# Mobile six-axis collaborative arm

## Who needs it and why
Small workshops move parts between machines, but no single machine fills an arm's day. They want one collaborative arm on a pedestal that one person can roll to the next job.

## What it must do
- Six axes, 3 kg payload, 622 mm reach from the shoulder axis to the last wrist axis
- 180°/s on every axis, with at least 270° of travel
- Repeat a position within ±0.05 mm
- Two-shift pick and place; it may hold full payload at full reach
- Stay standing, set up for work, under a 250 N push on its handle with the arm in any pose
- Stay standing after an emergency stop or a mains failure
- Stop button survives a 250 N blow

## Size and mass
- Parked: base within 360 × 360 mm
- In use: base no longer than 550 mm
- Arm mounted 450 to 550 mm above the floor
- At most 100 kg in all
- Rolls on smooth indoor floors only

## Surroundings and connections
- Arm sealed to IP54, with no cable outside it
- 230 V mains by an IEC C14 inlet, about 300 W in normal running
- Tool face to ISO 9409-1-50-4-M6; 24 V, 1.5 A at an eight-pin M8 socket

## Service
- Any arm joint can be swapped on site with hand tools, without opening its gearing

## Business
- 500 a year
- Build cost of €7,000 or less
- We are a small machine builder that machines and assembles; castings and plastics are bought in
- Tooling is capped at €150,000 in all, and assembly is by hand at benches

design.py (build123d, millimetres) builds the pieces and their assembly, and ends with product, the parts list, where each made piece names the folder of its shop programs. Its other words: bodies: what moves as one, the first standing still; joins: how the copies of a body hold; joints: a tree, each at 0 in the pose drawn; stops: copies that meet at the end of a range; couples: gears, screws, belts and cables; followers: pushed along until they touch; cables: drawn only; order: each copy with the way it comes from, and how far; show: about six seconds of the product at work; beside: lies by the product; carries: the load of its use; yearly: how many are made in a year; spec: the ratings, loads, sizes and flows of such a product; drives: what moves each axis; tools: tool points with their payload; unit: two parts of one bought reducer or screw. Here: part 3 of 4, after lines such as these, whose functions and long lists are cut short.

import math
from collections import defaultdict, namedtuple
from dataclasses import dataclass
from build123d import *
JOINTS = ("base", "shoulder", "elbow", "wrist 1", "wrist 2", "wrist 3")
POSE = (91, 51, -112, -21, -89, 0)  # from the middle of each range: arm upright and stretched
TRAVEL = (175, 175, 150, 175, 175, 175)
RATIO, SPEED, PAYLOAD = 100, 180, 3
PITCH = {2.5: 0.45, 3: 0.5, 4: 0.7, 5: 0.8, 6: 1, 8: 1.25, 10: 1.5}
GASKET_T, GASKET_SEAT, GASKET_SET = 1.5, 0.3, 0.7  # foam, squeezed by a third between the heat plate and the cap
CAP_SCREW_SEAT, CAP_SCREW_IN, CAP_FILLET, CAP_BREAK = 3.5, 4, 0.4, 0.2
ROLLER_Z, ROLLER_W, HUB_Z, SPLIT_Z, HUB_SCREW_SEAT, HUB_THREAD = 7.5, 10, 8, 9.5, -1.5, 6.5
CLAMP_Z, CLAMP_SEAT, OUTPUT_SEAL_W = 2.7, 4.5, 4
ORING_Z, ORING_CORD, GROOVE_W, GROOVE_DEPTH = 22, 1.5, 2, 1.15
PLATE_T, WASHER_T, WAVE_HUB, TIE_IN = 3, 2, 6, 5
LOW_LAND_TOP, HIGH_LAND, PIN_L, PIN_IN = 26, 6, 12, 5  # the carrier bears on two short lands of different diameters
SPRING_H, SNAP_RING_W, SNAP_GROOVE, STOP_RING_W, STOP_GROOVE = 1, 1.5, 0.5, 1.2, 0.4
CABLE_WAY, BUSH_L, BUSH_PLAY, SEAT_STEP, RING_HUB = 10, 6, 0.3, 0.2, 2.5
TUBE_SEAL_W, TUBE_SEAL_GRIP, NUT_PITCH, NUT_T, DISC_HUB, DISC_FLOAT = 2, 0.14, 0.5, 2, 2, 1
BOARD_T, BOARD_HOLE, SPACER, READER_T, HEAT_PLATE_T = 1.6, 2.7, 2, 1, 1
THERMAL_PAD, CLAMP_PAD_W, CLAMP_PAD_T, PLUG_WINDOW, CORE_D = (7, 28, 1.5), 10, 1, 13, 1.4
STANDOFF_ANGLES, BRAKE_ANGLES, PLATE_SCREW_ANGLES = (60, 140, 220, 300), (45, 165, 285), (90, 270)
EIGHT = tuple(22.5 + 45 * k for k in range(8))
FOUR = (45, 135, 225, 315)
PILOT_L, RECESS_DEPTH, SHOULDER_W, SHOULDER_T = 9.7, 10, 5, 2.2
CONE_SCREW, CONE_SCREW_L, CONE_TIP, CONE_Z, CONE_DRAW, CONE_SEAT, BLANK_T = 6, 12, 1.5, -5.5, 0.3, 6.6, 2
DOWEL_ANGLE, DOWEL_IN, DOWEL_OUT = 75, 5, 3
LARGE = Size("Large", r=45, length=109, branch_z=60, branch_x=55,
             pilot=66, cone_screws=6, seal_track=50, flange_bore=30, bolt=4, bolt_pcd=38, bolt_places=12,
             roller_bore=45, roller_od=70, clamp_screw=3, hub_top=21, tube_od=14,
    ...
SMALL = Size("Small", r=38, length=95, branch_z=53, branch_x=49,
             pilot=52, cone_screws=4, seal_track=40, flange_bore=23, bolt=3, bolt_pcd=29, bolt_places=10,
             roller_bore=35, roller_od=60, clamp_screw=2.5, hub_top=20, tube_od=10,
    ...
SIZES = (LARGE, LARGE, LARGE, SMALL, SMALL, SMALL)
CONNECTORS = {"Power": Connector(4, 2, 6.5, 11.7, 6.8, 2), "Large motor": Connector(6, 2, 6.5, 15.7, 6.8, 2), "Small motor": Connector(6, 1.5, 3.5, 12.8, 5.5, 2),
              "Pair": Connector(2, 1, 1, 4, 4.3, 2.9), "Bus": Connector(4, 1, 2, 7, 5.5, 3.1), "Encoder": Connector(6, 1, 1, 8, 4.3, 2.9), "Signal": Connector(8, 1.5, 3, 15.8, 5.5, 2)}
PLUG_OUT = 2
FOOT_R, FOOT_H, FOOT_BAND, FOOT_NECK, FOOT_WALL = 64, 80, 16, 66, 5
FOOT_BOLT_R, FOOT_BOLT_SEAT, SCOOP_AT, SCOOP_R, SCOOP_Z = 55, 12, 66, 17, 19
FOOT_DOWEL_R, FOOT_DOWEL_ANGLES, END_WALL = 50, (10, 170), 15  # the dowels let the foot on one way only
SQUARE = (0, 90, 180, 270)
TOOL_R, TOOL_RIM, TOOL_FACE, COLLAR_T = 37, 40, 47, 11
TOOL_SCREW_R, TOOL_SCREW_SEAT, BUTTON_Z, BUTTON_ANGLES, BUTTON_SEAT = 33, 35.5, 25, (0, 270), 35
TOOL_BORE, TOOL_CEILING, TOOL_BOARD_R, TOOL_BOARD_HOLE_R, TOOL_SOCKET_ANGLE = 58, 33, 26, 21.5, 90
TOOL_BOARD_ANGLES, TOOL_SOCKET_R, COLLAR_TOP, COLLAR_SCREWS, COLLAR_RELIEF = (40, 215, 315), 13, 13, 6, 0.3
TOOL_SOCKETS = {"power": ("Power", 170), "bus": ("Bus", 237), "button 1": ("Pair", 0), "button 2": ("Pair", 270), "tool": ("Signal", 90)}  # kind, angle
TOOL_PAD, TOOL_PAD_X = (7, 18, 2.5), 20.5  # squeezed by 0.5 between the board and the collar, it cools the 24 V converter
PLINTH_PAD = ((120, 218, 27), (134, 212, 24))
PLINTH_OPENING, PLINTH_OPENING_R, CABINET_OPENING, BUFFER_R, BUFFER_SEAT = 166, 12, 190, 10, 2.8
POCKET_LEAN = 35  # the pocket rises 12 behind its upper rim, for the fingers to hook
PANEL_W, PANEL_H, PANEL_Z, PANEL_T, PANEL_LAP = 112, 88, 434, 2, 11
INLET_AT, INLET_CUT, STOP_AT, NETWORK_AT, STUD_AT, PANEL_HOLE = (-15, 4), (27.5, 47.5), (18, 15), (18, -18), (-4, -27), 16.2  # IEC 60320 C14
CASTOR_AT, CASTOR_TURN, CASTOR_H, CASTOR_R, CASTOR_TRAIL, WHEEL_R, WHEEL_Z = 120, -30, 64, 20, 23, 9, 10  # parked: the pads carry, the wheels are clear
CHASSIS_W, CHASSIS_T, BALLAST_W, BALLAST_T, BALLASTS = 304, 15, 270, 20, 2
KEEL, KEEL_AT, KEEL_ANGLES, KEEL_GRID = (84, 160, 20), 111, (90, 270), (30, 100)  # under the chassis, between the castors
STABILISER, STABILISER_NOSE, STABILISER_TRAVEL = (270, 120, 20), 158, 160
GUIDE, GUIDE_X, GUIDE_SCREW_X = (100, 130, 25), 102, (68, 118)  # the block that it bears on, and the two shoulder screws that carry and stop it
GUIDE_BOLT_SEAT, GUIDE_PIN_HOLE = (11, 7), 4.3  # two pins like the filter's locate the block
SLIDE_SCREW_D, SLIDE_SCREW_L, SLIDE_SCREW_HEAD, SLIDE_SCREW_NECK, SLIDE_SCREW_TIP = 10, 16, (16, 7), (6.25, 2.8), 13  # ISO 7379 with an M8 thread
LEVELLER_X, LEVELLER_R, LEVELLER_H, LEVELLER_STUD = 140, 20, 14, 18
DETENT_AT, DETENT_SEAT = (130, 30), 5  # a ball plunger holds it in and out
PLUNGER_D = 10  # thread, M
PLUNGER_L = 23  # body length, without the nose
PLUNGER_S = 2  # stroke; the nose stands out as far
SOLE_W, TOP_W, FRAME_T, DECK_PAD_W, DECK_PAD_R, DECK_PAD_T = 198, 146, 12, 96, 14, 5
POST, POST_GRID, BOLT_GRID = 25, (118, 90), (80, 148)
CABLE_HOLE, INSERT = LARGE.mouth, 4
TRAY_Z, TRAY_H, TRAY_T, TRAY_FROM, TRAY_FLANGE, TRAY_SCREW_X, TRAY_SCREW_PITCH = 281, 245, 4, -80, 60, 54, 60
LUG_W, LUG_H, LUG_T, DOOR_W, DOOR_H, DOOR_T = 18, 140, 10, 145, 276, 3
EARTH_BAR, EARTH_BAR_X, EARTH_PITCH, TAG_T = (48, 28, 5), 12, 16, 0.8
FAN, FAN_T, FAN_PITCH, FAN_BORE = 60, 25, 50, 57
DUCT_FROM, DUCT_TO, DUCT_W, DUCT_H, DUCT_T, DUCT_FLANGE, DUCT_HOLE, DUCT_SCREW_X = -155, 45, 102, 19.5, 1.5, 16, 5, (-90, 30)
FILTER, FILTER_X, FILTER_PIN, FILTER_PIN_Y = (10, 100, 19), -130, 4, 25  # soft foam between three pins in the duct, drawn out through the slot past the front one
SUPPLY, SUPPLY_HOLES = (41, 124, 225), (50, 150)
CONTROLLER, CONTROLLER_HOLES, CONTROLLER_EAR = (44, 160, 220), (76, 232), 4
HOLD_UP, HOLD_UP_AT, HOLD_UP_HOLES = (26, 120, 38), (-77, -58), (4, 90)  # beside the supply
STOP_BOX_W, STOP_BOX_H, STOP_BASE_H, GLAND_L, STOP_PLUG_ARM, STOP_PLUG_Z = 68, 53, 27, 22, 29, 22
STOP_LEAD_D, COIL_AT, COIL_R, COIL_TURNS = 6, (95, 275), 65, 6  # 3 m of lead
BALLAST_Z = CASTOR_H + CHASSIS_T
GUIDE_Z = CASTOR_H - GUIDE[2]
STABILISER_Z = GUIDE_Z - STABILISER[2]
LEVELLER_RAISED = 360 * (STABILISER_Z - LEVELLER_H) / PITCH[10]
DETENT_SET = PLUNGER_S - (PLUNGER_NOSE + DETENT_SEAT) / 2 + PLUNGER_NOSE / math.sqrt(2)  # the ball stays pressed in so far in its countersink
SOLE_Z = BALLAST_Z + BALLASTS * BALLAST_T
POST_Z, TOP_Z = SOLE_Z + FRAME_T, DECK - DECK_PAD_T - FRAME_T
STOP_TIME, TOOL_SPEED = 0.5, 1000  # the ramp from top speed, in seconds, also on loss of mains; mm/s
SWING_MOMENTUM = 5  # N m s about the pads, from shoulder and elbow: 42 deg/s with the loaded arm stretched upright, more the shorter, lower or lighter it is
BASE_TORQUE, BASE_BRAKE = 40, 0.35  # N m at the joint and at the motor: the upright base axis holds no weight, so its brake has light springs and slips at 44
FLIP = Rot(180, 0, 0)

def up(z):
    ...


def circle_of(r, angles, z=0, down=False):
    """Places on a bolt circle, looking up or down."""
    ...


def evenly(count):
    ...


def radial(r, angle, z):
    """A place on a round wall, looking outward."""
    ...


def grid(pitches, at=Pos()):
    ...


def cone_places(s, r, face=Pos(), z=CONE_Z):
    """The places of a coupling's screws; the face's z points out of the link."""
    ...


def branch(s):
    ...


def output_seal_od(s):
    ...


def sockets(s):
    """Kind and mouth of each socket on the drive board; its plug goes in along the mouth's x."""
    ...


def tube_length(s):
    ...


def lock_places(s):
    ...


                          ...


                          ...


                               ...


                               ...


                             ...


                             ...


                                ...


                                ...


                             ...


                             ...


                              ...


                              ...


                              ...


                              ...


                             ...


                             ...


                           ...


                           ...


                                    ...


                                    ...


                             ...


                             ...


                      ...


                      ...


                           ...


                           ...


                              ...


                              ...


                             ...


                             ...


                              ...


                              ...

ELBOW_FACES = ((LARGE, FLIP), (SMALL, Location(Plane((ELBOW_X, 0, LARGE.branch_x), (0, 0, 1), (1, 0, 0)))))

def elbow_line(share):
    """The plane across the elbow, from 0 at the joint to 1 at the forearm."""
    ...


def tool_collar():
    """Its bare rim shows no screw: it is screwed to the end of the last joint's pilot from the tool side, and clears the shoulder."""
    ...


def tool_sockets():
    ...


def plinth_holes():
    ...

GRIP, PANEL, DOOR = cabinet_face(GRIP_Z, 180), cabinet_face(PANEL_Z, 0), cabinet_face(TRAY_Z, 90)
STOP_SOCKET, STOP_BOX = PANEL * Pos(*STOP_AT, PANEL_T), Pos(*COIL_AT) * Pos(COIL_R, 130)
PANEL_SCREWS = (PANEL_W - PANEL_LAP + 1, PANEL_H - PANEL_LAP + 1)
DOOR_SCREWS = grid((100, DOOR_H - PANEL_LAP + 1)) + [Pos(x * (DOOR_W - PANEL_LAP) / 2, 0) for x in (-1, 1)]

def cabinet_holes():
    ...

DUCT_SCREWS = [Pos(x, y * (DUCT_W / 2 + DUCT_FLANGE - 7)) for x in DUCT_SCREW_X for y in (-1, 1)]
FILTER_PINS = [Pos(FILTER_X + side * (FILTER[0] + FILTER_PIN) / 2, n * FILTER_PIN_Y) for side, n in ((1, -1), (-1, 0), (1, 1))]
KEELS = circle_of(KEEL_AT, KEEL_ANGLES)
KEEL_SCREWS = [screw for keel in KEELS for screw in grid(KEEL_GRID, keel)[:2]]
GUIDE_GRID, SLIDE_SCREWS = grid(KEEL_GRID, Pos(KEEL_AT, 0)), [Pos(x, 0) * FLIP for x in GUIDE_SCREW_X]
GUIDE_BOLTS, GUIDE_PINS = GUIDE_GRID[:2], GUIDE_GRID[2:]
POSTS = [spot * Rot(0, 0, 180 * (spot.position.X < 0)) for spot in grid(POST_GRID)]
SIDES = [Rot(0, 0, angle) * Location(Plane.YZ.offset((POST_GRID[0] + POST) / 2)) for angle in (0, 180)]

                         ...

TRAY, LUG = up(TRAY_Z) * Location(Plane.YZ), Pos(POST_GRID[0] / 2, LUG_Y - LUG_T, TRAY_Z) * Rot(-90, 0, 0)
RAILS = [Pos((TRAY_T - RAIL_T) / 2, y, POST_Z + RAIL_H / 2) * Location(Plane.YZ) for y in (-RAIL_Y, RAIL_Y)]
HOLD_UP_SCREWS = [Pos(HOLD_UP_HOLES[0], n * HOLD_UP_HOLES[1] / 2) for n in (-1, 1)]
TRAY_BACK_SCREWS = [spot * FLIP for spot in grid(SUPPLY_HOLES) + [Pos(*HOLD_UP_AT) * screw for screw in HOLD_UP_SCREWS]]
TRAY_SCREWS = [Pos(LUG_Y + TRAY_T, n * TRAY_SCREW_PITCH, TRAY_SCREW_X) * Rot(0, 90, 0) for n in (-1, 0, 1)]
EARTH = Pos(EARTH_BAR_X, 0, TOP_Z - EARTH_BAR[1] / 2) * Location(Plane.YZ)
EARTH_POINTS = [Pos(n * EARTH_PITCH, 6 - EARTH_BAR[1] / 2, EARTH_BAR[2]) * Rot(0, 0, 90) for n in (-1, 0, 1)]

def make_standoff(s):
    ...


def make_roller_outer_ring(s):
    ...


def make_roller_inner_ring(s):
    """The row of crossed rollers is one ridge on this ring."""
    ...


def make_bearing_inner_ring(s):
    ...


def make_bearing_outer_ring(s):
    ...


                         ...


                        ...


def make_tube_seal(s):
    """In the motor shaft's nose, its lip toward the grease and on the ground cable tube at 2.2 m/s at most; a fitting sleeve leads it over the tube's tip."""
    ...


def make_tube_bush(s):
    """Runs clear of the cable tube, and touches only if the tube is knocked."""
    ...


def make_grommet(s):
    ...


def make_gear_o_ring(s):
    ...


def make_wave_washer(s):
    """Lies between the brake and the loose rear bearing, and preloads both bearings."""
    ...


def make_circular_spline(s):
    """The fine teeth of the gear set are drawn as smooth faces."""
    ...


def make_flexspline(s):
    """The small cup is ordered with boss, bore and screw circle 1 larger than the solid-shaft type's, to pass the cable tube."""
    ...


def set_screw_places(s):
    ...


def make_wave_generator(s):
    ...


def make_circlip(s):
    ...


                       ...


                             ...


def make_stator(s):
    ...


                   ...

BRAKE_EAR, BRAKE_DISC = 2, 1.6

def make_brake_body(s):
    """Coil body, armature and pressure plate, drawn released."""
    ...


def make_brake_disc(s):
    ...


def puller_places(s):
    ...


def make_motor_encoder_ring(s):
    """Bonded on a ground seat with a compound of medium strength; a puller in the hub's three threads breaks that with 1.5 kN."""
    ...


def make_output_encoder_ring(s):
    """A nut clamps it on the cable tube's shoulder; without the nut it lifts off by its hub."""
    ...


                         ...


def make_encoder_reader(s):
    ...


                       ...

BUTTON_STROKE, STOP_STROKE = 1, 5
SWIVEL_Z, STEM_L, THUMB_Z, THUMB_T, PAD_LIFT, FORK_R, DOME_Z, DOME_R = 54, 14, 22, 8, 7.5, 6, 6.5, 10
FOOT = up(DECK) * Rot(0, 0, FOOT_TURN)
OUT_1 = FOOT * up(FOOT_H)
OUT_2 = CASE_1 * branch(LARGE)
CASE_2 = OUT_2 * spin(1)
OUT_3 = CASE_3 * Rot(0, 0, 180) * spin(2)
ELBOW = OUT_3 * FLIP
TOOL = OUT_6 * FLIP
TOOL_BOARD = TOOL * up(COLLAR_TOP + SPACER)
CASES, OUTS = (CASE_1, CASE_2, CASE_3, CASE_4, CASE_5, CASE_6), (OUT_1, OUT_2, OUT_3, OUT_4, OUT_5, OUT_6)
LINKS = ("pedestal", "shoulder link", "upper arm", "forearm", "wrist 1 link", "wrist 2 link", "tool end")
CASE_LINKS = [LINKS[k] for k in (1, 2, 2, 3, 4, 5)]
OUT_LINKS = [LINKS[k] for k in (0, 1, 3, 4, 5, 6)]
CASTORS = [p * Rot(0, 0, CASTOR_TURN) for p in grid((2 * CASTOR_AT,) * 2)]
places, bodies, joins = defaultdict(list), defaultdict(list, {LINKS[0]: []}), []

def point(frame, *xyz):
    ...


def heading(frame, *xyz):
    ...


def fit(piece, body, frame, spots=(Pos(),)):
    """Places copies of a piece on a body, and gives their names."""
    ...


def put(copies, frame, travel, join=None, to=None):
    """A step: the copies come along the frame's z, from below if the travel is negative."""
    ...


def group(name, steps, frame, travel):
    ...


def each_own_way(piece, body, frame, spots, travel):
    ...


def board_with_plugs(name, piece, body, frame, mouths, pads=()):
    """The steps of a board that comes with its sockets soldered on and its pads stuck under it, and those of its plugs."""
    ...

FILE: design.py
def module(k):
    """The steps of joint k: those that close it on the bench, where it is run in and calibrated; its gap ring; and its cap, over the plugs of the harness in its branch."""
    s, case, out, name = SIZES[k], CASES[k], OUTS[k], JOINTS[k]

    def on(body, frame):
        return lambda piece, spots=(Pos(),): fit(piece if piece[0].isupper() else f"{s.name} {piece}", body, frame, spots)

    still, slow, fast = on(CASE_LINKS[k], case), on(OUT_LINKS[k], out), on(f"{name} rotor", case)
    carrier, hub, flange, clamp, tube = still("gear carrier"), slow("output hub"), slow("output flange"), still("clamp ring"), slow("cable tube")
    outer, inner = still("roller outer ring"), slow("roller inner ring")
    gear = [
        put(hub, case, 10), put(tube, case, 20, "press", hub), put(slow("grommet", [up(HUB_Z) * FLIP]), case, -10, "press", hub),
        put(slow(f"Dowel {s.bolt}x12", circle_of(s.bolt_pcd / 2, [180], SPLIT_Z + DOWEL_IN, True)), case, -20, "press", hub),
        put(outer + inner, case, -20), put(carrier, case, 110),
        *group(f"{name} clamp ring", [put(clamp, case, 10), put(still("output seal"), case, -10, "press", clamp)], case, -20),
        put(still(f"Button screw M{s.clamp_screw}x10", circle_of(s.gear_bore / 4 + s.roller_od / 4, EIGHT, CLAMP_SEAT, True)), case, -20),
        *group(f"{name} flange", [put(flange, case, 10), pilot_dowel(s, OUT_LINKS[k], out, flange)], case, -20),
        put(slow(f"Cap screw M{s.bolt}x16", circle_of(s.bolt_pcd / 2, s.bolt_angles, HUB_SCREW_SEAT, True)), case, -40), put(still("gear O-ring", [up(ORING_Z)]), case, 100),
        put(slow("flexspline"), case, 100), put(slow("flexspline washer", [up(s.hub_top + s.cup_boss_t)]), case, 100),
        put(slow(f"Cap screw M{s.cup_screw}x12", circle_of(s.cup_pcd / 2, s.cup_angles, s.hub_top + s.cup_boss_t + WASHER_T)), case, 100),
        put(still("circular spline"), case, 80), put(still("Cap screw M3x12", circle_of(s.spline_pcd / 2, evenly(s.spline_screws), s.spline_z + s.spline_w)), case, 80),
        put(still("Diamond pin", circle_of(s.tie_r, [180], s.carrier_top - PIN_IN)), case, 20, "press", carrier)]

    shell, shaft, plate, brake = still("housing"), fast("motor shaft"), still("front plate"), "Base brake" if name == "base" else "brake"
    seats = [up(s.front_z), up(s.rear_z)]
    inner_rings, outer_rings = fast("bearing inner ring", seats), still("bearing outer ring", seats)
    joins.extend([ring, shaft[0], "press"] for ring in inner_rings)
    rotor = [
        put(shaft, case, 10), put(fast("rotor"), case, -50, "glue", shaft), put(fast("tube bush"), case, 15, "press", shaft), put(fast("tube seal"), case, -10, "press", shaft),
        put([inner_rings[1], outer_rings[1]], case, 40),
        *group(f"{name} front plate", [put(plate, case, 10), put([inner_rings[0], outer_rings[0]], case, 20), put(still("snap ring"), case, 10, "snap", plate)], case, -40),
        put(fast("shaft snap ring"), case, -30, "snap", shaft), put(still("shaft seal"), case, -30, "press", plate),
        put(fast("wave generator"), case, -25), put(fast("circlip"), case, -10, "snap", shaft), *each_own_way("Set screw M3x4", f"{name} rotor", case, set_screw_places(s), 40)]
    motor = [
        put(shell, case, 10), put(still("stator"), case, -90, "glue", shell), *group(f"{name} rotor", rotor, case, -110),
        put(still(f"Cap screw M3x{s.tie_length - 5}", circle_of(s.tie_r, PLATE_SCREW_ANGLES, s.tie_seat)), case, 70),  # left slack until the gear has centred the plate
        put(still("wave washer", [up(s.floor - SPRING_H)]), case, 40),
        put(still(f"{brake} body") + fast(f"{brake} disc"), case, 40), put(still("Cap screw M2.5x8", circle_of(s.standoff_r, BRAKE_ANGLES, s.floor + BRAKE_EAR)), case, 40),
        put(fast("motor encoder ring"), case, 30, "glue", shaft), put(still("standoff", circle_of(s.standoff_r, STANDOFF_ANGLES, s.floor)), case, 40)]

    board, plugs = board_with_plugs(name, f"{s.name} drive board", CASE_LINKS[k], case * up(s.board_z), sockets(s))
    cooler, pads = still("heat plate", [up(s.heat_z)]), still("Thermal pad", [Pos(s.bridge_x, 0, s.heat_z)]) + still("clamp pad", [up(s.heat_z)])
    bench = [
        *gear, *group(f"{name} motor unit", motor, case, 120), put(still(f"Cap screw M3x{s.tie_length}", circle_of(s.tie_r, EIGHT, s.tie_seat)), case, 70),
        put(slow("output encoder ring"), case, 20), put(slow("encoder nut", [up(s.nut_z)]), case, 20), put(slow("grommet", [up(s.tube_top)]), case, 15, "press", tube),
        put(still("encoder reader"), case, 20), put(still("Spacer", circle_of(s.standoff_r, STANDOFF_ANGLES, s.reader_z + READER_T)), case, 20),
        *board, put(still("Button screw M2.5x10", circle_of(s.standoff_r, STANDOFF_ANGLES, s.board_z + BOARD_T)), case, 20), *[plugs[use] for use in plugs if "branch" not in use],
        *group(f"{name} heat plate", [put(cooler, case, 10), put(pads, case, -10, "glue", cooler)], case, 20)]
    closing = [
        plugs["branch power"], plugs["branch bus"], put(still("cap gasket", [up(s.length - GASKET_SEAT)]), case, 20), *[put(still(piece, [up(s.length)]), case, 20) for piece in ("cap", "cap ring")],
        put(still("Button screw M2.5x10", circle_of(s.r - CAP_SCREW_IN, FOUR, s.length + CAP_SCREW_SEAT)), case, 20)]
    return bench, still("gap ring"), closing


def pilot_dowel(s, body, face, pilot):
    return put(fit(f"Dowel {s.bolt}x{DOWEL_IN + DOWEL_OUT}", body, face, circle_of(s.pilot_r, [DOWEL_ANGLE], -PILOT_L - DOWEL_OUT)), face, -15, "press", pilot)


def coupling(s, neck, body, face):
    """The steps that lock a pilot in the neck of a link: the screws, tightened crosswise in two stages, then their plugs."""
    screws = each_own_way("Cone screw", body, face, cone_places(s, s.pilot / 2), 20)
    return screws + [put(fit("Blanking plug", body, spot), spot, 10, "press", [neck]) for spot in cone_places(s, s.r, face)]


def stabiliser():
    """The plunger is set flush in the guide; it and the shoulder screws go in with thread locker. Guide face and track are greased."""
    floor, body, face = Pos(), LINKS[0], up(GUIDE_Z)
    guide = [put(fit("Stabiliser guide", body, face), floor, 10),
             put(fit("Detent plunger", body, face * Pos(*DETENT_AT) * FLIP) + fit("Detent ball", "detent", face * Pos(*DETENT_AT, DETENT_SET) * FLIP), floor, 30)]
    return [*group("stabiliser guide", guide, floor, -70), put(fit("Cap screw M6x30", body, face * up(GUIDE_BOLT_SEAT[1]), [p * FLIP for p in GUIDE_BOLTS]), floor, -40),
            put(fit("Stabiliser", "stabiliser", up(STABILISER_Z)), floor, -50), put(fit("Shoulder screw", body, face, SLIDE_SCREWS), floor, -40),
            put(fit("Levelling foot", "leveller", Pos(LEVELLER_X, 0)), floor, -40)]


def pedestal():
    floor, body, outer = Pos(), LINKS[0], PANEL * up(PANEL_T)
    chassis = fit("Chassis", body, up(CASTOR_H))
    steps = [put(chassis, floor, 10), put(fit(f"Dowel {FILTER_PIN}x12", body, up(CASTOR_H + DOWEL_IN), [p * FLIP for p in FILTER_PINS + GUIDE_PINS]), floor, -20, "press", chassis)]
    for n, at in enumerate(CASTORS, 1):
        steps.append(put(fit("Castor stem", body, at) + fit("Castor body", f"castor {n}", at) + fit("Castor pad", f"pad {n}", at)
                         + fit("Castor wheel", f"wheel {n}", at * Pos(CASTOR_TRAIL, 0, WHEEL_Z) * Rot(90, 0, 0)), floor, -20))
    underside = up(CASTOR_H - KEEL[2])
    steps += [put(fit("Keel", body, underside, KEELS), floor, -50), put(fit("Cap screw M6x30", body, underside, [p * FLIP for p in KEEL_SCREWS]), floor, -40),
              put(fit("Air filter", body, Pos(FILTER_X, 0, CASTOR_H + (FILTER[2] - DUCT_H + DUCT_T) / 2)), floor, -20),
              put(fit("Air duct", body, up(CASTOR_H)), floor, -30), put(fit("Button screw M4x8", body, up(CASTOR_H - DUCT_T), [p * FLIP for p in DUCT_SCREWS]), floor, -20), *stabiliser(),
              put(fit("Fan", body, up(BALLAST_Z)) + fit("Fan impeller", "impeller", up(BALLAST_Z)), floor, 30), put(fit("Cap screw M4x30", body, up(BALLAST_Z + FAN_T), grid((FAN_PITCH,) * 2)), floor, 40),
              *[put(fit("Ballast plate", body, up(BALLAST_Z + n * BALLAST_T)), floor, 60) for n in range(BALLASTS)]]
    sole, top, posts = fit("Sole plate", body, up(SOLE_Z)), fit("Top plate", body, up(TOP_Z)), fit("Post", body, up(POST_Z), POSTS)
    joins.extend([post, top[0], "weld"] for post in posts)  # MIG fillets
    frame = [put(sole, floor, 10), put(fit("Tray rail", body, floor, RAILS), floor, 20, "weld", sole), put(posts, floor, 20, "weld", sole), put(fit("Tray lug", body, LUG), LUG, 20, "weld", posts[3:]),
             *group("frame top", [put(top, floor, 10), put(fit("Earth bar", body, EARTH), floor, -20, "weld", top)], floor, 20)]
    plinth, buffers = fit("Plinth cover", body, floor), plinth_holes()[0].places
    steps += [*group("frame", frame, floor, 30), put(fit("Cap screw M8x65", body, up(POST_Z), grid(BOLT_GRID)), floor, 80),
              put(plinth, floor, 480), put(fit("Buffer", body, floor, buffers), floor, 20), put(fit("Cap screw M4x12", body, up(BUFFER_SEAT), buffers), floor, 30),
              put(fit("Draught strip", body, up(PLINTH_PAD[1][0])), floor, 380, "glue", plinth)]
    for side in SIDES:
        steps += [put(fit("Side weight", body, side), side, 30), put(fit("Cap screw M6x25", body, side, side_weight_holes()[0].places), side, 40)]
    back = TRAY * Rot(0, 180, 0)
    tray = [put(fit("Tray", body, TRAY), TRAY, 10), put(fit("Power supply", body, TRAY * up(TRAY_T)), TRAY, 70),
            put(fit("Capacitor module", body, TRAY * Pos(*HOLD_UP_AT, TRAY_T)), TRAY, 70), put(fit("Button screw M4x8", body, TRAY, TRAY_BACK_SCREWS), back, 20),
            put(fit("Controller", body, back), back, 20), put(fit("Button screw M4x8", body, back * up(CONTROLLER_EAR), grid(CONTROLLER_HOLES)), back, 60)]
    cabinet, foot, panel, stud = fit("Cabinet", body, floor), fit("Foot", body, FOOT), fit("Rear panel", body, PANEL), PANEL * Pos(*STUD_AT) * FLIP
    earthing = [put(fit("Earth tag", body, EARTH, EARTH_POINTS), EARTH, 80), put(fit("Earth screw", body, EARTH * up(TAG_T), EARTH_POINTS), EARTH, 80)]
    fittings = [put(panel, PANEL, 10), put(fit("Earth stud", body, outer * Pos(*STUD_AT)), PANEL, 20), put(fit("Earth tag", body, stud), stud, 20), put(fit("Earth nut", body, stud * up(TAG_T)), stud, 20),
                put(fit("Network socket", body, outer * Pos(*NETWORK_AT)), PANEL, 20), put(fit("Panel nut", body, PANEL * Pos(*NETWORK_AT)), PANEL, -20),
                put(fit("Stop socket", body, STOP_SOCKET), PANEL, 20), put(fit("Panel nut", body, PANEL * Pos(*STOP_AT)), PANEL, -20),
                put(fit("Mains inlet", body, outer * Pos(*INLET_AT)), PANEL, 40, "snap", panel)]
    inserts = [put(fit("Insert", body, face, spots), face, 10, "press", cabinet) for face, spots in ((PANEL, grid(PANEL_SCREWS)), (DOOR, DOOR_SCREWS))]  # knurled and melted in
    return steps + [put(cabinet, floor, 380), put(fit("Sunk screw M3x10", body, floor, cabinet_holes()[0].places), floor, 20), put(fit("Grip", body, GRIP), GRIP * Rot(POCKET_LEAN, 0, 0), 30, "snap", cabinet), *inserts,
                    *group("tray", tray, LUG, 200), put(fit("Cap screw M4x12", body, TRAY, TRAY_SCREWS), LUG, 50), *earthing,
                    *group("rear panel", fittings, PANEL, 50), put(fit("Button screw M3x6", body, outer, grid(PANEL_SCREWS)), PANEL, 20),
                    put(fit("Stop plug", body, STOP_SOCKET), PANEL, 20),
                    put(fit("Stop box", body, STOP_BOX) + fit("Stop button", body, STOP_BOX * up(STOP_BOX_H)) + fit("Stop mushroom", "stop", STOP_BOX * up(STOP_BOX_H)), floor, 20),
                    put(fit("Door", body, DOOR), DOOR, 20), put(fit("Button screw M3x6", body, DOOR * up(DOOR_T), DOOR_SCREWS), DOOR, 20),
                    put(fit("Cable clamp", body, up(TOP_Z + FRAME_T)), floor, 30, "press", top),
                    put(fit("Dowel 5x16", body, FOOT, circle_of(FOOT_DOWEL_R, FOOT_DOWEL_ANGLES, -DECK_PAD_T - 6)), floor, 20, "press", top),
                    put(fit("Deck pad", body, FOOT * up(-DECK_PAD_T) * Rot(0, 0, 45)), floor, 20),
                    *group("foot", [put(foot, floor, 10), put(fit("Cable clamp", body, FOOT * up(FOOT_H - END_WALL) * FLIP), floor, -90, "press", foot)], floor, 20),
                    put(fit("Cap screw M6x25", body, FOOT, circle_of(FOOT_BOLT_R, SQUARE, FOOT_BOLT_SEAT)), floor, 100)]


def tool_end():
    """The collar goes on the last joint's pilot; the flange closes it over the board."""
    body = LINKS[6]
    collar = fit("Tool collar", body, TOOL)
    buttons = [TOOL * radial(BUTTON_SEAT, a, BUTTON_Z) for a in BUTTON_ANGLES]
    board, plugs = board_with_plugs("tool", "Tool board", body, TOOL_BOARD, tool_sockets(), fit("Tool thermal pad", body, TOOL_BOARD * Pos(TOOL_PAD_X, 0)))
    flange = [put(fit("Tool flange", body, TOOL), TOOL, 10), *[put(fit("Tool button", body, at) + fit("Tool button cap", f"button {n}", at), at, 25) for n, at in enumerate(buttons, 1)],
              *each_own_way("Tool socket", body, TOOL, [radial(BUTTON_SEAT, TOOL_SOCKET_ANGLE, BUTTON_Z)], 25)]
    dowel = put(fit("Dowel 3x12", body, TOOL, circle_of(TOOL_SCREW_R, [180], COLLAR_T - 6)), TOOL, 20, "press", collar)
    return [
        *group("tool collar", [put(collar, TOOL, 10), dowel], TOOL, 20), put(fit("Sunk screw M3x10", body, TOOL, tool_collar()[1][0].places), TOOL, 20),
        put(fit("Spacer", body, TOOL, circle_of(TOOL_BOARD_HOLE_R, TOOL_BOARD_ANGLES, COLLAR_TOP)), TOOL, 20), *board,
        put(fit("Button screw M2.5x6", body, TOOL_BOARD, circle_of(TOOL_BOARD_HOLE_R, TOOL_BOARD_ANGLES, BOARD_T)), TOOL, 20),
        *plugs.values(), *group("tool flange", flange, TOOL, 30), put(fit("Cap screw M3x30", body, TOOL, circle_of(TOOL_SCREW_R, EIGHT, TOOL_SCREW_SEAT)), TOOL, 50)]


def limb(s, piece, body, near, far, tube_frame):
    """An arm tube is bonded over its two spigots in a jig, and locked by screws: a plain spare part, which hides no fastening."""
    tube, steps = fit(piece, body, tube_frame), []
    for end, face in (("near", near), ("far", far)):
        cup = fit(f"{s.name} tube spigot", body, face)
        joins.append([*tube, *cup, "glue"])
        steps += group(f"{body} {end} spigot", [put(cup, face, 10), pilot_dowel(s, body, face, cup)], face, -40)
    screws = each_own_way("Lock screw", body, tube_frame, [p * up(-0.2) for p in lock_places(s)], 20)
    return group(f"{body} tube", [put(tube, near, 10), *steps, *screws], near, 30)


def assembly_order():
    """Closed joints and plain links go together from the base outward. With the caps off and the harness unplugged, each comes off again by its cone screws."""
    bench, gap_rings, closing = zip(*map(module, range(6)))
    branches, elbow_end = [case * branch(s) for case, s in zip(CASES, SIZES)], ELBOW * ELBOW_FACES[1][1]

    def joint(k, frame, travel):
        return group(f"{JOINTS[k]} joint", bench[k], frame, travel)

    def lock_branch(k):
        return coupling(SIZES[k], f"{SIZES[k].name} housing-{k % 3 + 1}", CASE_LINKS[k], branches[k]) + closing[k]

    steps = [*pedestal(), put(gap_rings[0], OUT_1, 20), *joint(0, OUT_1, 30), *coupling(LARGE, "Foot-1", LINKS[0], OUT_1),
             put(gap_rings[1], OUT_2, 20), *joint(1, OUT_2, 30), *lock_branch(0),
             *limb(LARGE, "Upper arm tube", LINKS[2], branches[1], branches[2], branches[1]), *lock_branch(1), *joint(2, branches[2], -30), *lock_branch(2),
             put(gap_rings[2], OUT_3, -20), put(fit("Elbow", LINKS[3], ELBOW), OUT_3, -30), *coupling(LARGE, "Elbow-1", LINKS[3], OUT_3),
             *limb(SMALL, "Forearm tube", LINKS[3], elbow_end, branches[3], branches[3]), *coupling(SMALL, "Elbow-1", LINKS[3], elbow_end)]
    for k in (3, 4, 5):
        steps += [*joint(k, branches[k], -30), *lock_branch(k), put(gap_rings[k], OUTS[k], -20)]
    return steps + tool_end()


order = assembly_order()


# ================================================================ cables
def way(body, frame, *stations):
    """Stations of a cable: x, y, z and the direction there."""
    return [[body, point(frame, *at[:3]), heading(frame, *at[3:])] for at in stations]


def backward(stations):
    return [[body, at, [-v for v in along]] for body, at, along in stations[::-1]]


def cable(d, colour, stations):
    return {"d": d, "finish": f"{colour} plastic", "through": stations}


def into_plug(body, board, socket, across=0, bend=0):
    """A core that rises, bends over by this radius and ends in the back of its plug."""
    kind, mouth = socket
    z = CONNECTORS[kind].high / 2
    return way(body, board * mouth, *[(-PLUG_OUT - bend, across, z - bend, 0, 0, 1)] * bool(bend), (-PLUG_OUT, across, z, 1, 0, 0))


# The harness, insulated in FEP: two cores of 0.5 mm2 for each pole of the motor rail, the bus pair, and the pair of the brake and standby rails.
# Each has its colour, sockets, place across the plug and angle in the bundle; a twisted pair is drawn as one core
Core = namedtuple("Core", "colour socket across angle")
CORES = (Core("red", "power", -3, 0), Core("red", "power", -1, 60), Core("black", "power", 1, 120), Core("black", "power", 3, 180), Core("orange", "bus", -1, 240), Core("purple", "bus", 1, 300))
BEND = 3.3  # diameters


def in_bundle(core):
    return point(Rot(0, 0, core.angle), CORE_D, 0, 0)[:2]


def through_tube(k, core):
    """From the seam of joint k up its cable tube, and under the clamp pad to its plug; the bundle twists along the tube as the joint turns."""
    s, (x, y), bend = SIZES[k], in_bundle(core), BEND * CORE_D
    mouth, stations = sockets(s)[f"tube {core.socket}"][1], []
    twist = math.degrees(math.atan2(*point(CASES[k].inverse() * OUTS[k], 1, 0, 0)[1::-1]))
    for n, z in enumerate((HUB_Z, 30, 50, 70)):
        stations += way(OUT_LINKS[k] if n < 2 else CASE_LINKS[k], CASES[k] * Rot(0, 0, twist * (1 - n / 3)), (x, y, z, 0, 0, 1))
    plug = Vector(point(up(s.board_z) * mouth, -PLUG_OUT, core.across, CORE_D / 2))
    corner = Vector(x, y, plug.Z)
    outward = (plug - corner).normalized()
    return stations + way(CASE_LINKS[k], CASES[k], (x, y, plug.Z - bend, 0, 0, 1), (*(corner + outward * bend), *outward), (*plug, *outward))


def through_branch(k, core):
    """From the branch face of housing k along the keyhole and up the port to the drive board."""
    s, (x, y) = SIZES[k], in_bundle(core)
    return (way(CASE_LINKS[k], CASES[k], (s.branch_x - 2 + x / 2, -y, s.branch_z + 2.5 + x, -1, 0, 0.6), (s.port_x + 5 + x, 0.7 - y, s.stack_top + 3 + x / 2, -1, 0, 1.5),
                (s.port_x + 0.5 + x, 1.5 - y, s.floor + 1, 0, 0, 1))
            + into_plug(CASE_LINKS[k], CASES[k] * up(s.board_z), sockets(s)[f"branch {core.socket}"], core.across, BEND * CORE_D))


def joint_leads(k):
    s, body, case = SIZES[k], CASE_LINKS[k], CASES[k]
    board, mouths, (d, apart) = case * up(s.board_z), sockets(s), (1.4, 3.5) if s is LARGE else (1.1, 1.5)
    coil, under = s.spline_od / 2 - 2.4, s.floor + 4
    phases = [cable(d, "blue", way(body, case, (coil, -1.5 * n, s.stack_top + s.winding, 0, 0, 1), (s.port_x - 2.6, -1 - 1.5 * n, s.floor + 2, 0, 0, 1))
                    + into_plug(body, board, mouths["motor"], apart * n, BEND * d)) for n in (-1, 0, 1)]
    brake = [cable(0.8, "yellow", way(body, case, (6 + n, -math.sqrt(s.brake_od ** 2 / 4 - (6 + n) ** 2), under, 0, -1, 0), (6, 5.5 - s.board_r - n, under + 6, 0, 0, 1))
                   + into_plug(body, board, mouths["brake"], n, 3)) for n in (-0.5, 0.5)]
    ribbon = way(body, case, (-s.shaft / 2 - 10, 0, s.reader_z + 0.5, -1, 0, 0), (4 - s.board_r, 0, s.reader_z + 0.5, -1, 0, 0)) + into_plug(body, board, mouths["encoder"], 0, 2.8)
    return [*phases, *brake, cable(0.6, "white", ribbon)]


def controller_socket(n):
    return -24, 10 * n - 25, TRAY_Z + CONTROLLER[2] / 2 + 6, 0, 0, -1


def supply_terminal(n):
    return TRAY_T + 19, 9.5 * (n - 4), TRAY_Z + SUPPLY[2] / 2 - 3, 0, 0, -1


def harness(core):
    """Seven sections carry each core from the controller to the tool board; the motor rail's plus ends at the last drive."""
    # Each is threaded with its contacts crimped on, and gets its plug bodies afterwards.
    # To lift the arm off, the first is unplugged at the controller; its plugs pass the top plate once the slit sleeve is pulled.
    # A joint comes off with the section in its tube: the plugs at the free end are drawn lengthwise, one after the other, through the next housing's port.
    x, y = in_bundle(core)
    start = controller_socket(2 if core.socket == "power" else 3)
    riser = backward(way(LINKS[0], Pos(-core.across, 0), start)) + way(LINKS[0], FOOT, (x, y, -25, 0, 0, 1), (x, y, 5, 0, 0, 1), (x + 6, y, 35, 0, 0, 1), (x, y, FOOT_H - END_WALL - 4, 0, 0, 1))
    bend = [station for share in (0.1, 0.5, 1) for station in way(LINKS[3], ELBOW * Location(elbow_line(share)), (x, -y, 0, 0, 0, 1))]

    def slack(k):
        return way(CASE_LINKS[k], CASES[k] * branch(SIZES[k]), (x + 14, y, tube_length(SIZES[k]) / 2, 0, 0, -1), (x, y, 12, 0, 0, -1))

    tool = into_plug(LINKS[6], TOOL_BOARD, tool_sockets()[core.socket], core.across, 7)
    leaving = way(LINKS[2], CASE_2 * branch(LARGE), (x, y, 12, 0, 0, 1))
    sections = [riser + through_tube(0, core), backward(through_branch(0, core)) + through_tube(1, core),
                backward(through_branch(1, core)) + leaving + slack(2) + through_branch(2, core),
                backward(through_tube(2, core)) + bend + slack(3) + through_branch(3, core),
                backward(through_tube(3, core)) + through_branch(4, core), backward(through_tube(4, core)) + through_branch(5, core), backward(through_tube(5, core)) + tool]
    return [cable(CORE_D, core.colour, stations) for stations in (sections[:-1] if core.colour == "red" else sections)]


def cabinet_wiring():
    def free(*stations):
        return way(LINKS[0], Pos(), *stations)

    def behind(x, y, depth):
        return way(LINKS[0], PANEL, (x, y, PANEL_T - depth, 0, 0, -1))

    def tag(n):
        return way(LINKS[0], places["Earth tag"][n], (-13, 0, 2, -1, 0, 0))

    x, y = INLET_AT
    earths = [tag(0) + backward(behind(x - 1, y, 24)), tag(1) + free(supply_terminal(2)),
              tag(2) + free((30, 8, 420, 1, -1, -0.6), (50, -16, 405, 1, -1, 0), (70, -28, 406, 1, 0, 0)) + backward(tag(3))]
    return [cable(2.5, "brown", behind(x - 9, y - 6, 24) + free(supply_terminal(0))), cable(2.5, "blue", behind(x - 5, y - 12, 24) + free(supply_terminal(1))),
            *[cable(2.5, "green and yellow", stations) for stations in earths],
            *[cable(1.6, "grey", behind(STOP_AT[0] + n, STOP_AT[1], 12) + free((10, 26 + n, 444, -1, 0, 0), controller_socket(4 + n / 10))) for n in (-2.7, -0.9, 0.9, 2.7)],
            cable(4, "grey", behind(*NETWORK_AT, 12) + free((20, 2, 414, -1, -0.4, 0.1), (-8, -9, 416, -1, -0.4, 0), controller_socket(1))),
            *[cable(3, colour, backward(free(supply_terminal(n))) + free((0, 25, z, -1, 0, 0), (x, *controller_socket(5)[1:]))) for colour, n, z, x in (("red", 7, 428, -27), ("black", 5, 421, -21))],
            *[cable(2.5, colour, way(LINKS[0], places["Capacitor module"][0], (HOLD_UP[0] / 4, HOLD_UP[1] / 2 + 8, HOLD_UP[2] / 2 + n, 0, 1, 0))
                    + free((20 + n, -68, 395, 0, 0, 1), (0, -56, 420 + n, -1, 0.8, 0), (-24 - n, *controller_socket(0)[1:]))) for colour, n in (("red", 3), ("black", -3))],
            *[cable(1.2, colour, free((-12, n, BALLAST_Z + FAN_T, 0, 0, 1), (-24, n, TRAY_Z - CONTROLLER[2] / 2, 0, 0, 1))) for colour, n in (("red", 1), ("black", -1))]]


def tool_leads():
    """Each button and the tool socket reach their plugs by a loop 90 long, so that the flange is held 60 clear while they are plugged."""
    leads, loop = [], 11
    for name, depth, level, cores in (("button 1", 14, 3, (-0.5, 0.5)), ("button 2", 14, 1, (-0.5, 0.5)), ("tool", 12, -1, [n - 3.5 for n in range(8)])):
        (kind, mouth), frame = tool_sockets()[name], TOOL * Rot(0, 0, TOOL_SOCKETS[name][1]) * up(BUTTON_Z)
        for n in cores:
            stations = way(LINKS[6], frame, (BUTTON_SEAT - depth, n, 0, -1, 0, 0), (-5, loop + n, level, -1, 0, 0), (-5 - loop - n, 0, level, 0, -1, 0),
                           (-7, 3 - loop - n, level - 2, 1, 0, -0.2))
            leads.append(cable(0.8, "black", stations + into_plug(LINKS[6], TOOL_BOARD, (kind, mouth), -n * CONNECTORS[kind].pitch)))
    return leads


def stop_lead():
    """From its plug down to a coil on the floor, and on to the stop box."""
    turns = [station for k in range(4 * COIL_TURNS + 1) for station in
             way(LINKS[0], Pos(*COIL_AT) * Rot(0, 0, 90 * k), (COIL_R, 0, STOP_LEAD_D * (COIL_TURNS + 0.6 - k / 4), 0, 1, 0))]
    hanging = way(LINKS[0], STOP_SOCKET, (STOP_PLUG_ARM, 0, STOP_PLUG_Z, 1, 0, 0)) + way(LINKS[0], Pos(*COIL_AT), (COIL_R - 10, -100, 200, 0.1, 0.2, -1))
    return cable(STOP_LEAD_D, "grey", hanging + turns + way(LINKS[0], STOP_BOX, (0, -STOP_BOX_W / 2 - GLAND_L, STOP_BASE_H / 2, 0, 1, 0)))


# ================================================================ the list of pieces
WHITE, ORANGE = "#f4f4f2", "#f2552c"


def made(name, material, finish):
    return {name: {"folder": name.lower().replace(" ", "_"), "material": material, "finish": finish}}


def bought(name, unit, material, finish, grams, **more):
    return {name: {"bought": unit, "material": material, "finish": finish, "grams": grams, **more}}


def thread(male, d, start, end, pitch=0):
    return {"male": male, "d": d, "pitch": pitch or PITCH[d], "from": start, "to": end}

def module_pieces(s, gear_torque, motor_torque, brake_torque):
    gear = f"strain wave reducer, high-torque hollow cup set {s.gear}, {RATIO} to 1, {gear_torque} N m, self-aligning Oldham hub"
    motor = f"frameless torque motor {s.spline_od} x {s.stack}, bore {s.rotor_bore}, {motor_torque} N m, 48 V"
    rollers = f"crossed roller bearing {s.roller_bore} x {s.roller_od} x {ROLLER_W}"
    brake = f"spring-applied hollow brake {brake_torque} N m, 48 V, {s.brake_od} x {s.brake_top - s.floor:g}"
    encoder = f"dual magnetic ring encoder, absolute 19 bit, bores {s.tube_od} and {s.shaft}, 3.3 V"
    set_threads = [thread(False, 3, point(p, 0, 0, -3.5), point(p, 0, 0, 0.5)) for p in set_screw_places(s)]
    standoff_threads = [thread(True, 2.5, [0, 0, 0], [0, 0, -6]), thread(False, 2.5, [0, 0, s.standoff], [0, 0, s.standoff - 7])]
    output = ("alloy steel 42CrMo4", "blackened steel") if s is LARGE else ("aluminium 7075-T6", "anodised aluminium")  # a light wrist spares the shoulder
    pieces = {f"{s.name} gear O-ring": {"bought": f"ORING {s.entry_bore - 3}x{ORING_CORD}", "material": "rubber NBR"}}
    # The castings are heat treated to T6 before they are milled, and the gasket's foam is closed-cell EPDM
    for name, material, finish in (
            ("housing", "aluminium A356", f"{WHITE} paint"), ("gear carrier", "aluminium 6061-T6", "anodised aluminium"), ("clamp ring", "aluminium 7075-T6", "aluminium"),
            ("output flange", *output), ("output hub", *output), ("cable tube", "stainless steel 304", "stainless steel"),
            ("flexspline washer", "stainless steel 304", "stainless steel"), ("front plate", "aluminium 6061-T6", "aluminium"), ("motor shaft", "alloy steel 42CrMo4", "bright steel"),
            ("gap ring", "PTFE", "grey plastic"), ("drive board", "FR4", "green"), ("heat plate", "aluminium 5052-H32", "aluminium"), ("cap gasket", "foam", "black rubber"),
            ("cap", "PC-ABS", f"{WHITE} plastic"), ("cap ring", "PC-ABS", f"{ORANGE} plastic"), ("tube spigot", "aluminium 7075-T6", "aluminium")):
        pieces |= made(f"{s.name} {name}", material, finish)
    for name, unit, material, finish, more in (
            ("circular spline", gear, "ductile iron", "grey steel", {}), ("flexspline", gear, "alloy steel", "bright steel", {}),
            ("wave generator", gear, "bearing steel", "bright steel", {"threads": set_threads}),
            ("stator", motor, "electrical steel and copper", "copper", {}), ("rotor", motor, "steel and NdFeB magnets", "nickel", {}),
            ("roller outer ring", rollers, "bearing steel", "ground steel", {}), ("roller inner ring", rollers, "bearing steel", "ground steel", {}),
            ("bearing outer ring", s.bearing, "bearing steel", "ground steel", {}), ("bearing inner ring", s.bearing, "bearing steel", "ground steel", {}),
            ("brake body", brake, "mild steel S235", "zinc steel", {}), ("brake disc", brake, "steel with linings", "black linings", {}),
            ("motor encoder ring", encoder, "steel", "blackened steel", {"threads": [thread(False, 2.5, point(p, 0, 0, 0), point(p, 0, 0, -RING_HUB)) for p in puller_places(s)]}),
            ("encoder nut", f"thin panel nut M{s.tube_seat} x {NUT_PITCH}, hexagon {s.tube_seat + 2}, {NUT_T} thick", "brass", "nickel",
             {"threads": [thread(False, s.tube_seat, [0, 0, 0], [0, 0, NUT_T], NUT_PITCH)]}),
            ("output encoder ring", encoder, "steel", "blackened steel", {}), ("encoder reader", encoder, "FR4", "green plastic", {}),
            ("output seal", f"shaft seal {s.seal_track} x {output_seal_od(s)} x {OUTPUT_SEAL_W}", "rubber NBR", "black rubber", {}),
            ("shaft seal", f"shaft seal {s.shaft} x {s.seal_od} x {s.seal_w}", "rubber NBR", "black rubber", {}),
            ("tube seal", f"spring-energised PTFE rotary lip seal {s.tube_ground} x {s.tube_od + 2} x {TUBE_SEAL_W}, with a locking band", "PTFE", "grey plastic", {"flexible": True}),
            ("wave washer", f"wave spring washer for a bearing of {s.bearing_od}, free height {2 * SPRING_H:g}", "spring steel", "bright steel", {"flexible": True}),
            ("circlip", f"shaft circlip DIN 471 {s.shaft - 1} x {s.clip_t}, groove {s.clip_groove} x {s.wave_z - s.clip_z:.1f}", "spring steel", "blackened steel", {"flexible": True}),
            ("snap ring", f"flat snap ring for a bore of {s.bearing_od}, {SNAP_RING_W} x {s.clip_t}", "spring steel", "blackened steel", {"flexible": True}),
            ("shaft snap ring", f"flat snap ring for a shaft of {s.shaft}, {STOP_RING_W} x {s.clip_t}", "spring steel", "blackened steel", {"flexible": True}),
            ("clamp pad", f"self-adhesive rubber pad {CLAMP_PAD_W} x {s.clamp_pad} x {CLAMP_PAD_T}", "rubber NBR", "black rubber", {}),
            ("tube bush", f"polymer plain bush {s.tube_od} x {s.tube_od + 2} x {BUSH_L}", "acetal (POM)", "beige plastic", {}),
            ("grommet", f"rubber grommet for a hole of {s.tube_id}", "rubber NBR", "black rubber", {}),
            ("standoff", f"hexagon standoff M2.5 x {s.standoff}, male and female", "brass", "brass", {"threads": standoff_threads})):
        pieces |= bought(f"{s.name} {name}", unit, material, finish, GRAMS[name][s is SMALL], **more)
    return pieces


GRAMS = {"circular spline": (130, 45), "flexspline": (46, 15), "wave generator": (90, 40), "stator": (165, 72), "rotor": (73, 33), "roller outer ring": (88, 76), "roller inner ring": (62, 54),
         "bearing outer ring": (12, 2.2), "bearing inner ring": (6, 1.2), "brake body": (148, 56), "brake disc": (16, 8), "motor encoder ring": (14, 11), "output encoder ring": (6, 4),
         "encoder reader": (4, 3), "output seal": (6, 4), "shaft seal": (2, 1), "wave washer": (0.7, 0.2), "circlip": (1.2, 0.6), "snap ring": (1.3, 0.7), "clamp pad": (0.3, 0.3),
         "tube bush": (0.4, 0.3), "grommet": (0.2, 0.1), "standoff": (3.2, 2.7), "encoder nut": (1.1, 0.7), "tube seal": (0.2, 0.1), "shaft snap ring": (0.7, 0.4)}  # large, small


def all_pieces():
    pieces = module_pieces(LARGE, 52, 0.75, 0.85) | module_pieces(SMALL, 10, 0.25, 0.2)
    for names, material, finish in (
            (("Foot", "Elbow"), "aluminium A356", f"{WHITE} paint"), (("Upper arm tube", "Forearm tube"), "aluminium 6061-T6", f"{WHITE} paint"),
            (("Tool collar", "Tool flange"), "aluminium 6061-T6", "anodised aluminium"), (("Tool board",), "FR4", "green"),
            (("Chassis", "Ballast plate", "Keel", "Side weight", "Sole plate", "Top plate", "Post", "Tray rail", "Tray lug", "Earth bar"), "mild steel S235", "dark grey paint"),
            (("Deck pad", "Tray"), "mild steel S235", "zinc steel"),
            (("Air duct",), "steel DC01", "black paint"), (("Rear panel",), "mild steel S235", f"{WHITE} paint"), (("Door",), "PC V0", f"{WHITE} plastic"),
            (("Plinth cover",), "PC-ABS", f"{WHITE} plastic"), (("Cabinet",), "PP V0", f"{WHITE} plastic"), (("Grip",), "ABS", "black plastic"),
            (("Stabiliser guide", "Stabiliser"), "mild steel S235", "zinc steel")):
        for name in names:
            pieces |= made(name, material, finish)
    standards = {"Cap screw": "ISO4762", "Button screw": "ISO7380", "Sunk screw": "ISO10642", "Set screw": "ISO4026", "Dowel": "ISO2338"}
    for name in places:
        kind, _, size = name.rpartition(" ")
        if kind in standards:
            pieces[name] = {"bought": f"{standards[kind]} {size}", **({"finish": "stainless steel"} if kind == "Button screw" else {})}
    for kind, c in CONNECTORS.items():
        for half in ("socket", "plug"):
            pieces |= bought(f"{kind} {half}", f"keyed wire-to-board {half}, {c.ways} ways at {c.pitch} mm, {c.amps} A each", "PA6", "beige plastic", round(c.wide * c.deep * c.high / 800, 2))
    castor, fan = "levelling castor, 50 kg, stem M10", "axial fan 60 x 60 x 25, 48 V 2 W"
    plunger = f"ball plunger M10 x {PLUNGER_L}, socket, steel, 20 to 40 N"
    base_brake = f"spring-applied hollow brake with light springs, {BASE_BRAKE} N m, 48 V, {LARGE.brake_od} x {LARGE.brake_top - LARGE.floor:g}"
    controller = (f"robot controller 48 V 20 A with two-channel safety relay delayed {STOP_TIME} s, electronic fuses and braking resistor; "
                  f"safe limits {TOOL_SPEED} mm/s, {SWING_MOMENTUM} N m s, base {BASE_TORQUE} N m, and a zone barred to the stretched arm")
    stop, button = "emergency stop switch in a box 68 x 68, latching, 2 NC, with cable gland", "panel push button 12 mm, momentary, flush"
    return (pieces | {"Lock screw": {"bought": "ISO10642 M3x8", "finish": "stainless steel"}, "Insert": {"bought": "INSERT M3x4"}}
            | {"Earth screw": {"bought": "ISO7380 M4x6"}, "Earth stud": {"bought": "ISO7380 M4x8", "finish": "stainless steel"}, "Earth nut": {"bought": "ISO4032 M4"}}
            | bought("Spacer", "spacer sleeve M2.5 x 2", "aluminium", "aluminium", 0.06)
            | bought("Base brake body", base_brake, "mild steel S235", "zinc steel", GRAMS["brake body"][0])
            | bought("Base brake disc", base_brake, "steel with linings", "black linings", GRAMS["brake disc"][0])
            | bought("Cone screw", f"hexagon socket set screw with cone point, ISO 4027 M{CONE_SCREW} x {CONE_SCREW_L}, 45H", "alloy steel", "blackened steel", 1.8,
                     threads=[thread(True, CONE_SCREW, [0, 0, CONE_SCREW_L - (CONE_SCREW - CONE_TIP) / 2], [0, 0, 0])])
            | bought("Blanking plug", f"flush blanking plug for an M{CONE_SCREW} hole, {BLANK_T} long", "silicone", f"{WHITE} plastic", 0.07)
            | bought("Diamond pin", f"diamond locating pin 3 x {PIN_L} with a tapered nose, hardened and ground to m6", "tool steel", "ground steel", 0.5)
            | bought("Air filter", "washable filter foam pad {} x {} x {}, 20 ppi".format(*FILTER), "foam", "black rubber", 0.6)
            | bought("Capacitor module", "capacitor buffer module 48 V 10 A, 0.5 F, with charger and decoupling diode", "aluminium", "aluminium", 190,
                     threads=[thread(False, 4, point(p, 0, 0, 0), point(p, 0, 0, 5)) for p in HOLD_UP_SCREWS])
            | bought("Castor stem", castor, "steel", "zinc steel", 110, threads=[thread(True, 10, [0, 0, CASTOR_H], [0, 0, CASTOR_H + STEM_L])])
            | bought("Castor body", castor, "aluminium", "#d8d8d6 paint", 110, threads=[thread(False, 10, [0, 0, 7 + PAD_LIFT], [0, 0, THUMB_Z - 1.5])])
            | bought("Castor pad", castor, "steel and polyurethane", "#bcbcba plastic", 60, threads=[thread(True, 10, [0, 0, 6.5], [0, 0, THUMB_Z])])
            | bought("Castor wheel", castor, "PA6", "#d8d8d6 plastic", 5)
            | bought("Shoulder screw", f"shoulder screw {SLIDE_SCREW_D} x {SLIDE_SCREW_L}, M8, ISO 7379, 12.9", "alloy steel 12.9", "blackened steel", 24.1,
                     threads=[thread(True, 8, [0, 0, -SLIDE_SCREW_NECK[1]], [0, 0, -SLIDE_SCREW_TIP])])
            | bought("Levelling foot", f"levelling foot with nylon patch, fixed base M10 x {LEVELLER_STUD}, base {2 * LEVELLER_R}, 150 kg", "steel and PA6", "black plastic", 24,
                     threads=[thread(True, 10, [0, 0, LEVELLER_H], [0, 0, LEVELLER_H + LEVELLER_STUD])])
            | bought("Detent plunger", plunger, "mild steel", "blackened steel", 10.8, threads=[thread(True, PLUNGER_D, [0, 0, -PLUNGER_L], [0, 0, 0])])
            | bought("Detent ball", plunger, "hardened steel", "hardened steel", 0.9)
            | bought("Fan", fan, "PBT", "black plastic", 42) | bought("Fan impeller", fan, "PBT", "black plastic", 22)
            | bought("Buffer", "tapered rubber foot 20 x 10 with moulded-in steel washer, for M4", "rubber", "black rubber", 2.8)
            | bought("Draught strip", "self-adhesive foam strip 4 x 3", "foam", "grey rubber", 1.2)
            | bought("Cable clamp", f"slit strain relief sleeve for a hole of {CABLE_HOLE}", "rubber EPDM", "black rubber", 6)
            | bought("Thermal pad", "soft self-adhesive thermal pad {} x {} x {}, 5 W/m K".format(*THERMAL_PAD), "silicone", "grey rubber", 0.9)
            | bought("Tool thermal pad", "soft self-adhesive thermal pad {} x {} x {}, 5 W/m K".format(*TOOL_PAD), "silicone", "grey rubber", 1)
            | bought("Power supply", "switching mains supply in a metal case, 230 V to 48 V 600 W, 12.5 A", "aluminium", "aluminium", 980,
                     threads=[thread(False, 4, point(p, 0, 0, 0), point(p, 0, 0, 5)) for p in grid(SUPPLY_HOLES)])
            | bought("Controller", controller, "aluminium", "dark grey paint", 1700)
            | bought("Mains inlet", "power entry module IEC C14 with two-pole switch and fuse T6.3 A, 250 V 10 A", "PA6", "black plastic", 28)
            | bought("Stop box", stop, "ABS", "grey plastic", 85) | bought("Stop button", stop, "ABS", "yellow plastic", 54) | bought("Stop mushroom", stop, "PA6", "red plastic", 14)
            | bought("Stop socket", "circular connector M12 A, 8 pins, panel", "brass", "nickel", 21,
                     threads=[thread(True, 16, [0, 0, 0], [0, 0, -12], 1), thread(False, 12, [0, 0, 2], [0, 0, -5], 1)])
            | bought("Stop plug", "moulded cable plug M12 A, 8 pins, angled", "brass and TPU", "black plastic", 18, threads=[thread(True, 12, [0, 0, 2], [0, 0, -4.5], 1)])
            | bought("Network socket", "circular connector M12 D, 4 pins, panel", "brass", "nickel", 21, threads=[thread(True, 16, [0, 0, 0], [0, 0, -12], 1)])
            | bought("Panel nut", "panel nut M16 x 1", "brass", "nickel", 2.8, threads=[thread(False, 16, [0, 0, 0], [0, 0, -3], 1)])
            | bought("Earth tag", "serrated locking ring terminal M4, 1.5 mm2", "copper", "tin", 1)
            | bought("Tool button", button, "stainless steel 304", "stainless steel", 5, threads=[thread(True, 12, [0, 0, 0], [0, 0, -9], 0.75)])
            | bought("Tool button cap", button, "stainless steel 304", "stainless steel", 1.5)
            | bought("Tool socket", "circular connector M8 A, 8 pins, panel, 30 V 1.5 A", "brass", "nickel", 6, threads=[thread(True, 10, [0, 0, 0], [0, 0, -12], 0.75)]))


def hinge(name, on, moves, frame, **more):
    return {"name": name, "type": "hinge", "on": on, "moves": moves, "at": point(frame, 0, 0, 0), "axis": heading(frame, 0, 0, 1), **more}


def all_joints():
    # The ranges are the bare arm's; on the pedestal the controller also keeps the links out of a zone round the cabinet,
    # and lets the arm pass the grip's side only drawn in
    joints = [hinge(name, LINKS[k], LINKS[k + 1], CASES[k] * up(ROLLER_Z + ROLLER_W / 2), range=[-TRAVEL[k] - POSE[k], TRAVEL[k] - POSE[k]]) for k, name in enumerate(JOINTS)]
    joints += [hinge(f"{name} rotor", CASE_LINKS[k], f"{name} rotor", CASES[k] * up(SIZES[k].stack_z)) for k, name in enumerate(JOINTS)]
    for n, at in enumerate(CASTORS, 1):  # five turns of each thumb wheel let the cart down on its wheels and lift the pads 6.5 clear
        joints += [hinge(f"swivel {n}", LINKS[0], f"castor {n}", at * up(SWIVEL_Z)), hinge(f"wheel {n}", f"castor {n}", f"wheel {n}", places["Castor wheel"][n - 1]),
                   hinge(f"pad {n}", f"castor {n}", f"pad {n}", at * up(THUMB_Z - 5), type="screw", pitch=PITCH[10], range=[0, 360 * PAD_LIFT / PITCH[10]])]
    joints += [hinge("stabiliser", LINKS[0], "stabiliser", Pos(sum(GUIDE_SCREW_X) / 2, 0, GUIDE_Z - SLIDE_SCREW_L / 2) * Rot(0, 90, 0), type="slide", range=[0, STABILISER_TRAVEL],
                     after={"leveller": LEVELLER_RAISED}, holds_by=["Detent ball-1", "Stabiliser-1"]),
               hinge("leveller", "stabiliser", "leveller", Pos(LEVELLER_X, 0, STABILISER_Z + 5), type="screw", pitch=PITCH[10], range=[0, LEVELLER_RAISED]),
               hinge("detent", LINKS[0], "detent", places["Detent ball"][0] * FLIP, type="slide", range=[-DETENT_SET, PLUNGER_S - DETENT_SET])]
    joints += [hinge(f"button {n}", LINKS[6], f"button {n}", at, type="slide", range=[-BUTTON_STROKE, 0]) for n, at in enumerate(places["Tool button"], 1)]
    return joints + [hinge("stop", LINKS[0], "stop", places["Stop button"][0], type="slide", range=[-STOP_STROKE, 0]), hinge("fan", LINKS[0], "impeller", up(BALLAST_Z + FAN_T / 2))]


def copies(name, piece):
    return [place * piece for place in places[name]]


if __name__ == "__main__":
    assembly = Compound(children=[
        *copies("Large gear O-ring", make_gear_o_ring(LARGE)),  # Large gear O-ring
        *copies("Large housing", make_large_housing()),  # Large housing
        *copies("Large gear carrier", make_large_gear_carrier()),  # Large gear carrier
        *copies("Large clamp ring", make_large_clamp_ring()),  # Large clamp ring
        *copies("Large output flange", make_large_output_flange()),  # Large output flange
        *copies("Large output hub", make_large_output_hub()),  # Large output hub
        *copies("Large cable tube", make_large_cable_tube()),  # Large cable tube
        *copies("Large flexspline washer", make_large_flexspline_washer()),  # Large flexspline washer
        *copies("Large front plate", make_large_front_plate()),  # Large front plate
        *copies("Large motor shaft", make_large_motor_shaft()),  # Large motor shaft
        *copies("Large gap ring", make_large_gap_ring()),  # Large gap ring
        *copies("Large drive board", make_large_drive_board()),  # Large drive board
        *copies("Large heat plate", make_large_heat_plate()),  # Large heat plate
        *copies("Large cap gasket", make_large_cap_gasket()),  # Large cap gasket
        *copies("Large cap", make_large_cap()),  # Large cap
        *copies("Large cap ring", make_large_cap_ring()),  # Large cap ring
        *copies("Large tube spigot", make_large_tube_spigot()),  # Large tube spigot
        *copies("Large circular spline", make_circular_spline(LARGE)),  # Large circular spline
        *copies("Large flexspline", make_flexspline(LARGE)),  # Large flexspline
        *copies("Large wave generator", make_wave_generator(LARGE)),  # Large wave generator
        *copies("Large stator", make_stator(LARGE)),  # Large stator
        *copies("Large rotor", make_rotor(LARGE)),  # Large rotor
        *copies("Large roller outer ring", make_roller_outer_ring(LARGE)),  # Large roller outer ring
        *copies("Large roller inner ring", make_roller_inner_ring(LARGE)),  # Large roller inner ring
        *copies("Large bearing outer ring", make_bearing_outer_ring(LARGE)),  # Large bearing outer ring
        *copies("Large bearing inner ring", make_bearing_inner_ring(LARGE)),  # Large bearing inner ring
        *copies("Large brake body", make_brake_body(LARGE)),  # Large brake body
        *copies("Large brake disc", make_brake_disc(LARGE)),  # Large brake disc
        *copies("Base brake body", make_brake_body(LARGE)),  # Base brake body
        *copies("Base brake disc", make_brake_disc(LARGE)),  # Base brake disc
        *copies("Large motor encoder ring", make_motor_encoder_ring(LARGE)),  # Large motor encoder ring
        *copies("Large output encoder ring", make_output_encoder_ring(LARGE)),  # Large output encoder ring
        *copies("Large encoder reader", make_encoder_reader(LARGE)),  # Large encoder reader
        *copies("Large output seal", make_output_seal(LARGE)),  # Large output seal
        *copies("Large shaft seal", make_shaft_seal(LARGE)),  # Large shaft seal
        *copies("Large wave washer", make_wave_washer(LARGE)),  # Large wave washer
        *copies("Large circlip", make_circlip(LARGE)),  # Large circlip
        *copies("Large snap ring", make_snap_ring(LARGE)),  # Large snap ring
        *copies("Large clamp pad", make_clamp_pad(LARGE)),  # Large clamp pad
        *copies("Large tube bush", make_tube_bush(LARGE)),  # Large tube bush
        *copies("Large grommet", make_grommet(LARGE)),  # Large grommet
        *copies("Large standoff", make_standoff(LARGE)),  # Large standoff
        *copies("Large tube seal", make_tube_seal(LARGE)),  # Large tube seal
        *copies("Large shaft snap ring", make_shaft_snap_ring(LARGE)),  # Large shaft snap ring
        *copies("Large encoder nut", make_encoder_nut(LARGE)),  # Large encoder nut
        *copies("Small gear O-ring", make_gear_o_ring(SMALL)),  # Small gear O-ring
        *copies("Small housing", make_small_housing()),  # Small housing
        *copies("Small gear carrier", make_small_gear_carrier()),  # Small gear carrier
        *copies("Small clamp ring", make_small_clamp_ring()),  # Small clamp ring
        *copies("Small output flange", make_small_output_flange()),  # Small output flange
        *copies("Small output hub", make_small_output_hub()),  # Small output hub
        *copies("Small cable tube", make_small_cable_tube()),  # Small cable tube
        *copies("Small flexspline washer", make_small_flexspline_washer()),  # Small flexspline washer
        *copies("Small front plate", make_small_front_plate()),  # Small front plate
        *copies("Small motor shaft", make_small_motor_shaft()),  # Small motor shaft
        *copies("Small gap ring", make_small_gap_ring()),  # Small gap ring
        *copies("Small drive board", make_small_drive_board()),  # Small drive board
        *copies("Small heat plate", make_small_heat_plate()),  # Small heat plate
        *copies("Small cap gasket", make_small_cap_gasket()),  # Small cap gasket
        *copies("Small cap", make_small_cap()),  # Small cap
        *copies("Small cap ring", make_small_cap_ring()),  # Small cap ring
        *copies("Small tube spigot", make_small_tube_spigot()),  # Small tube spigot
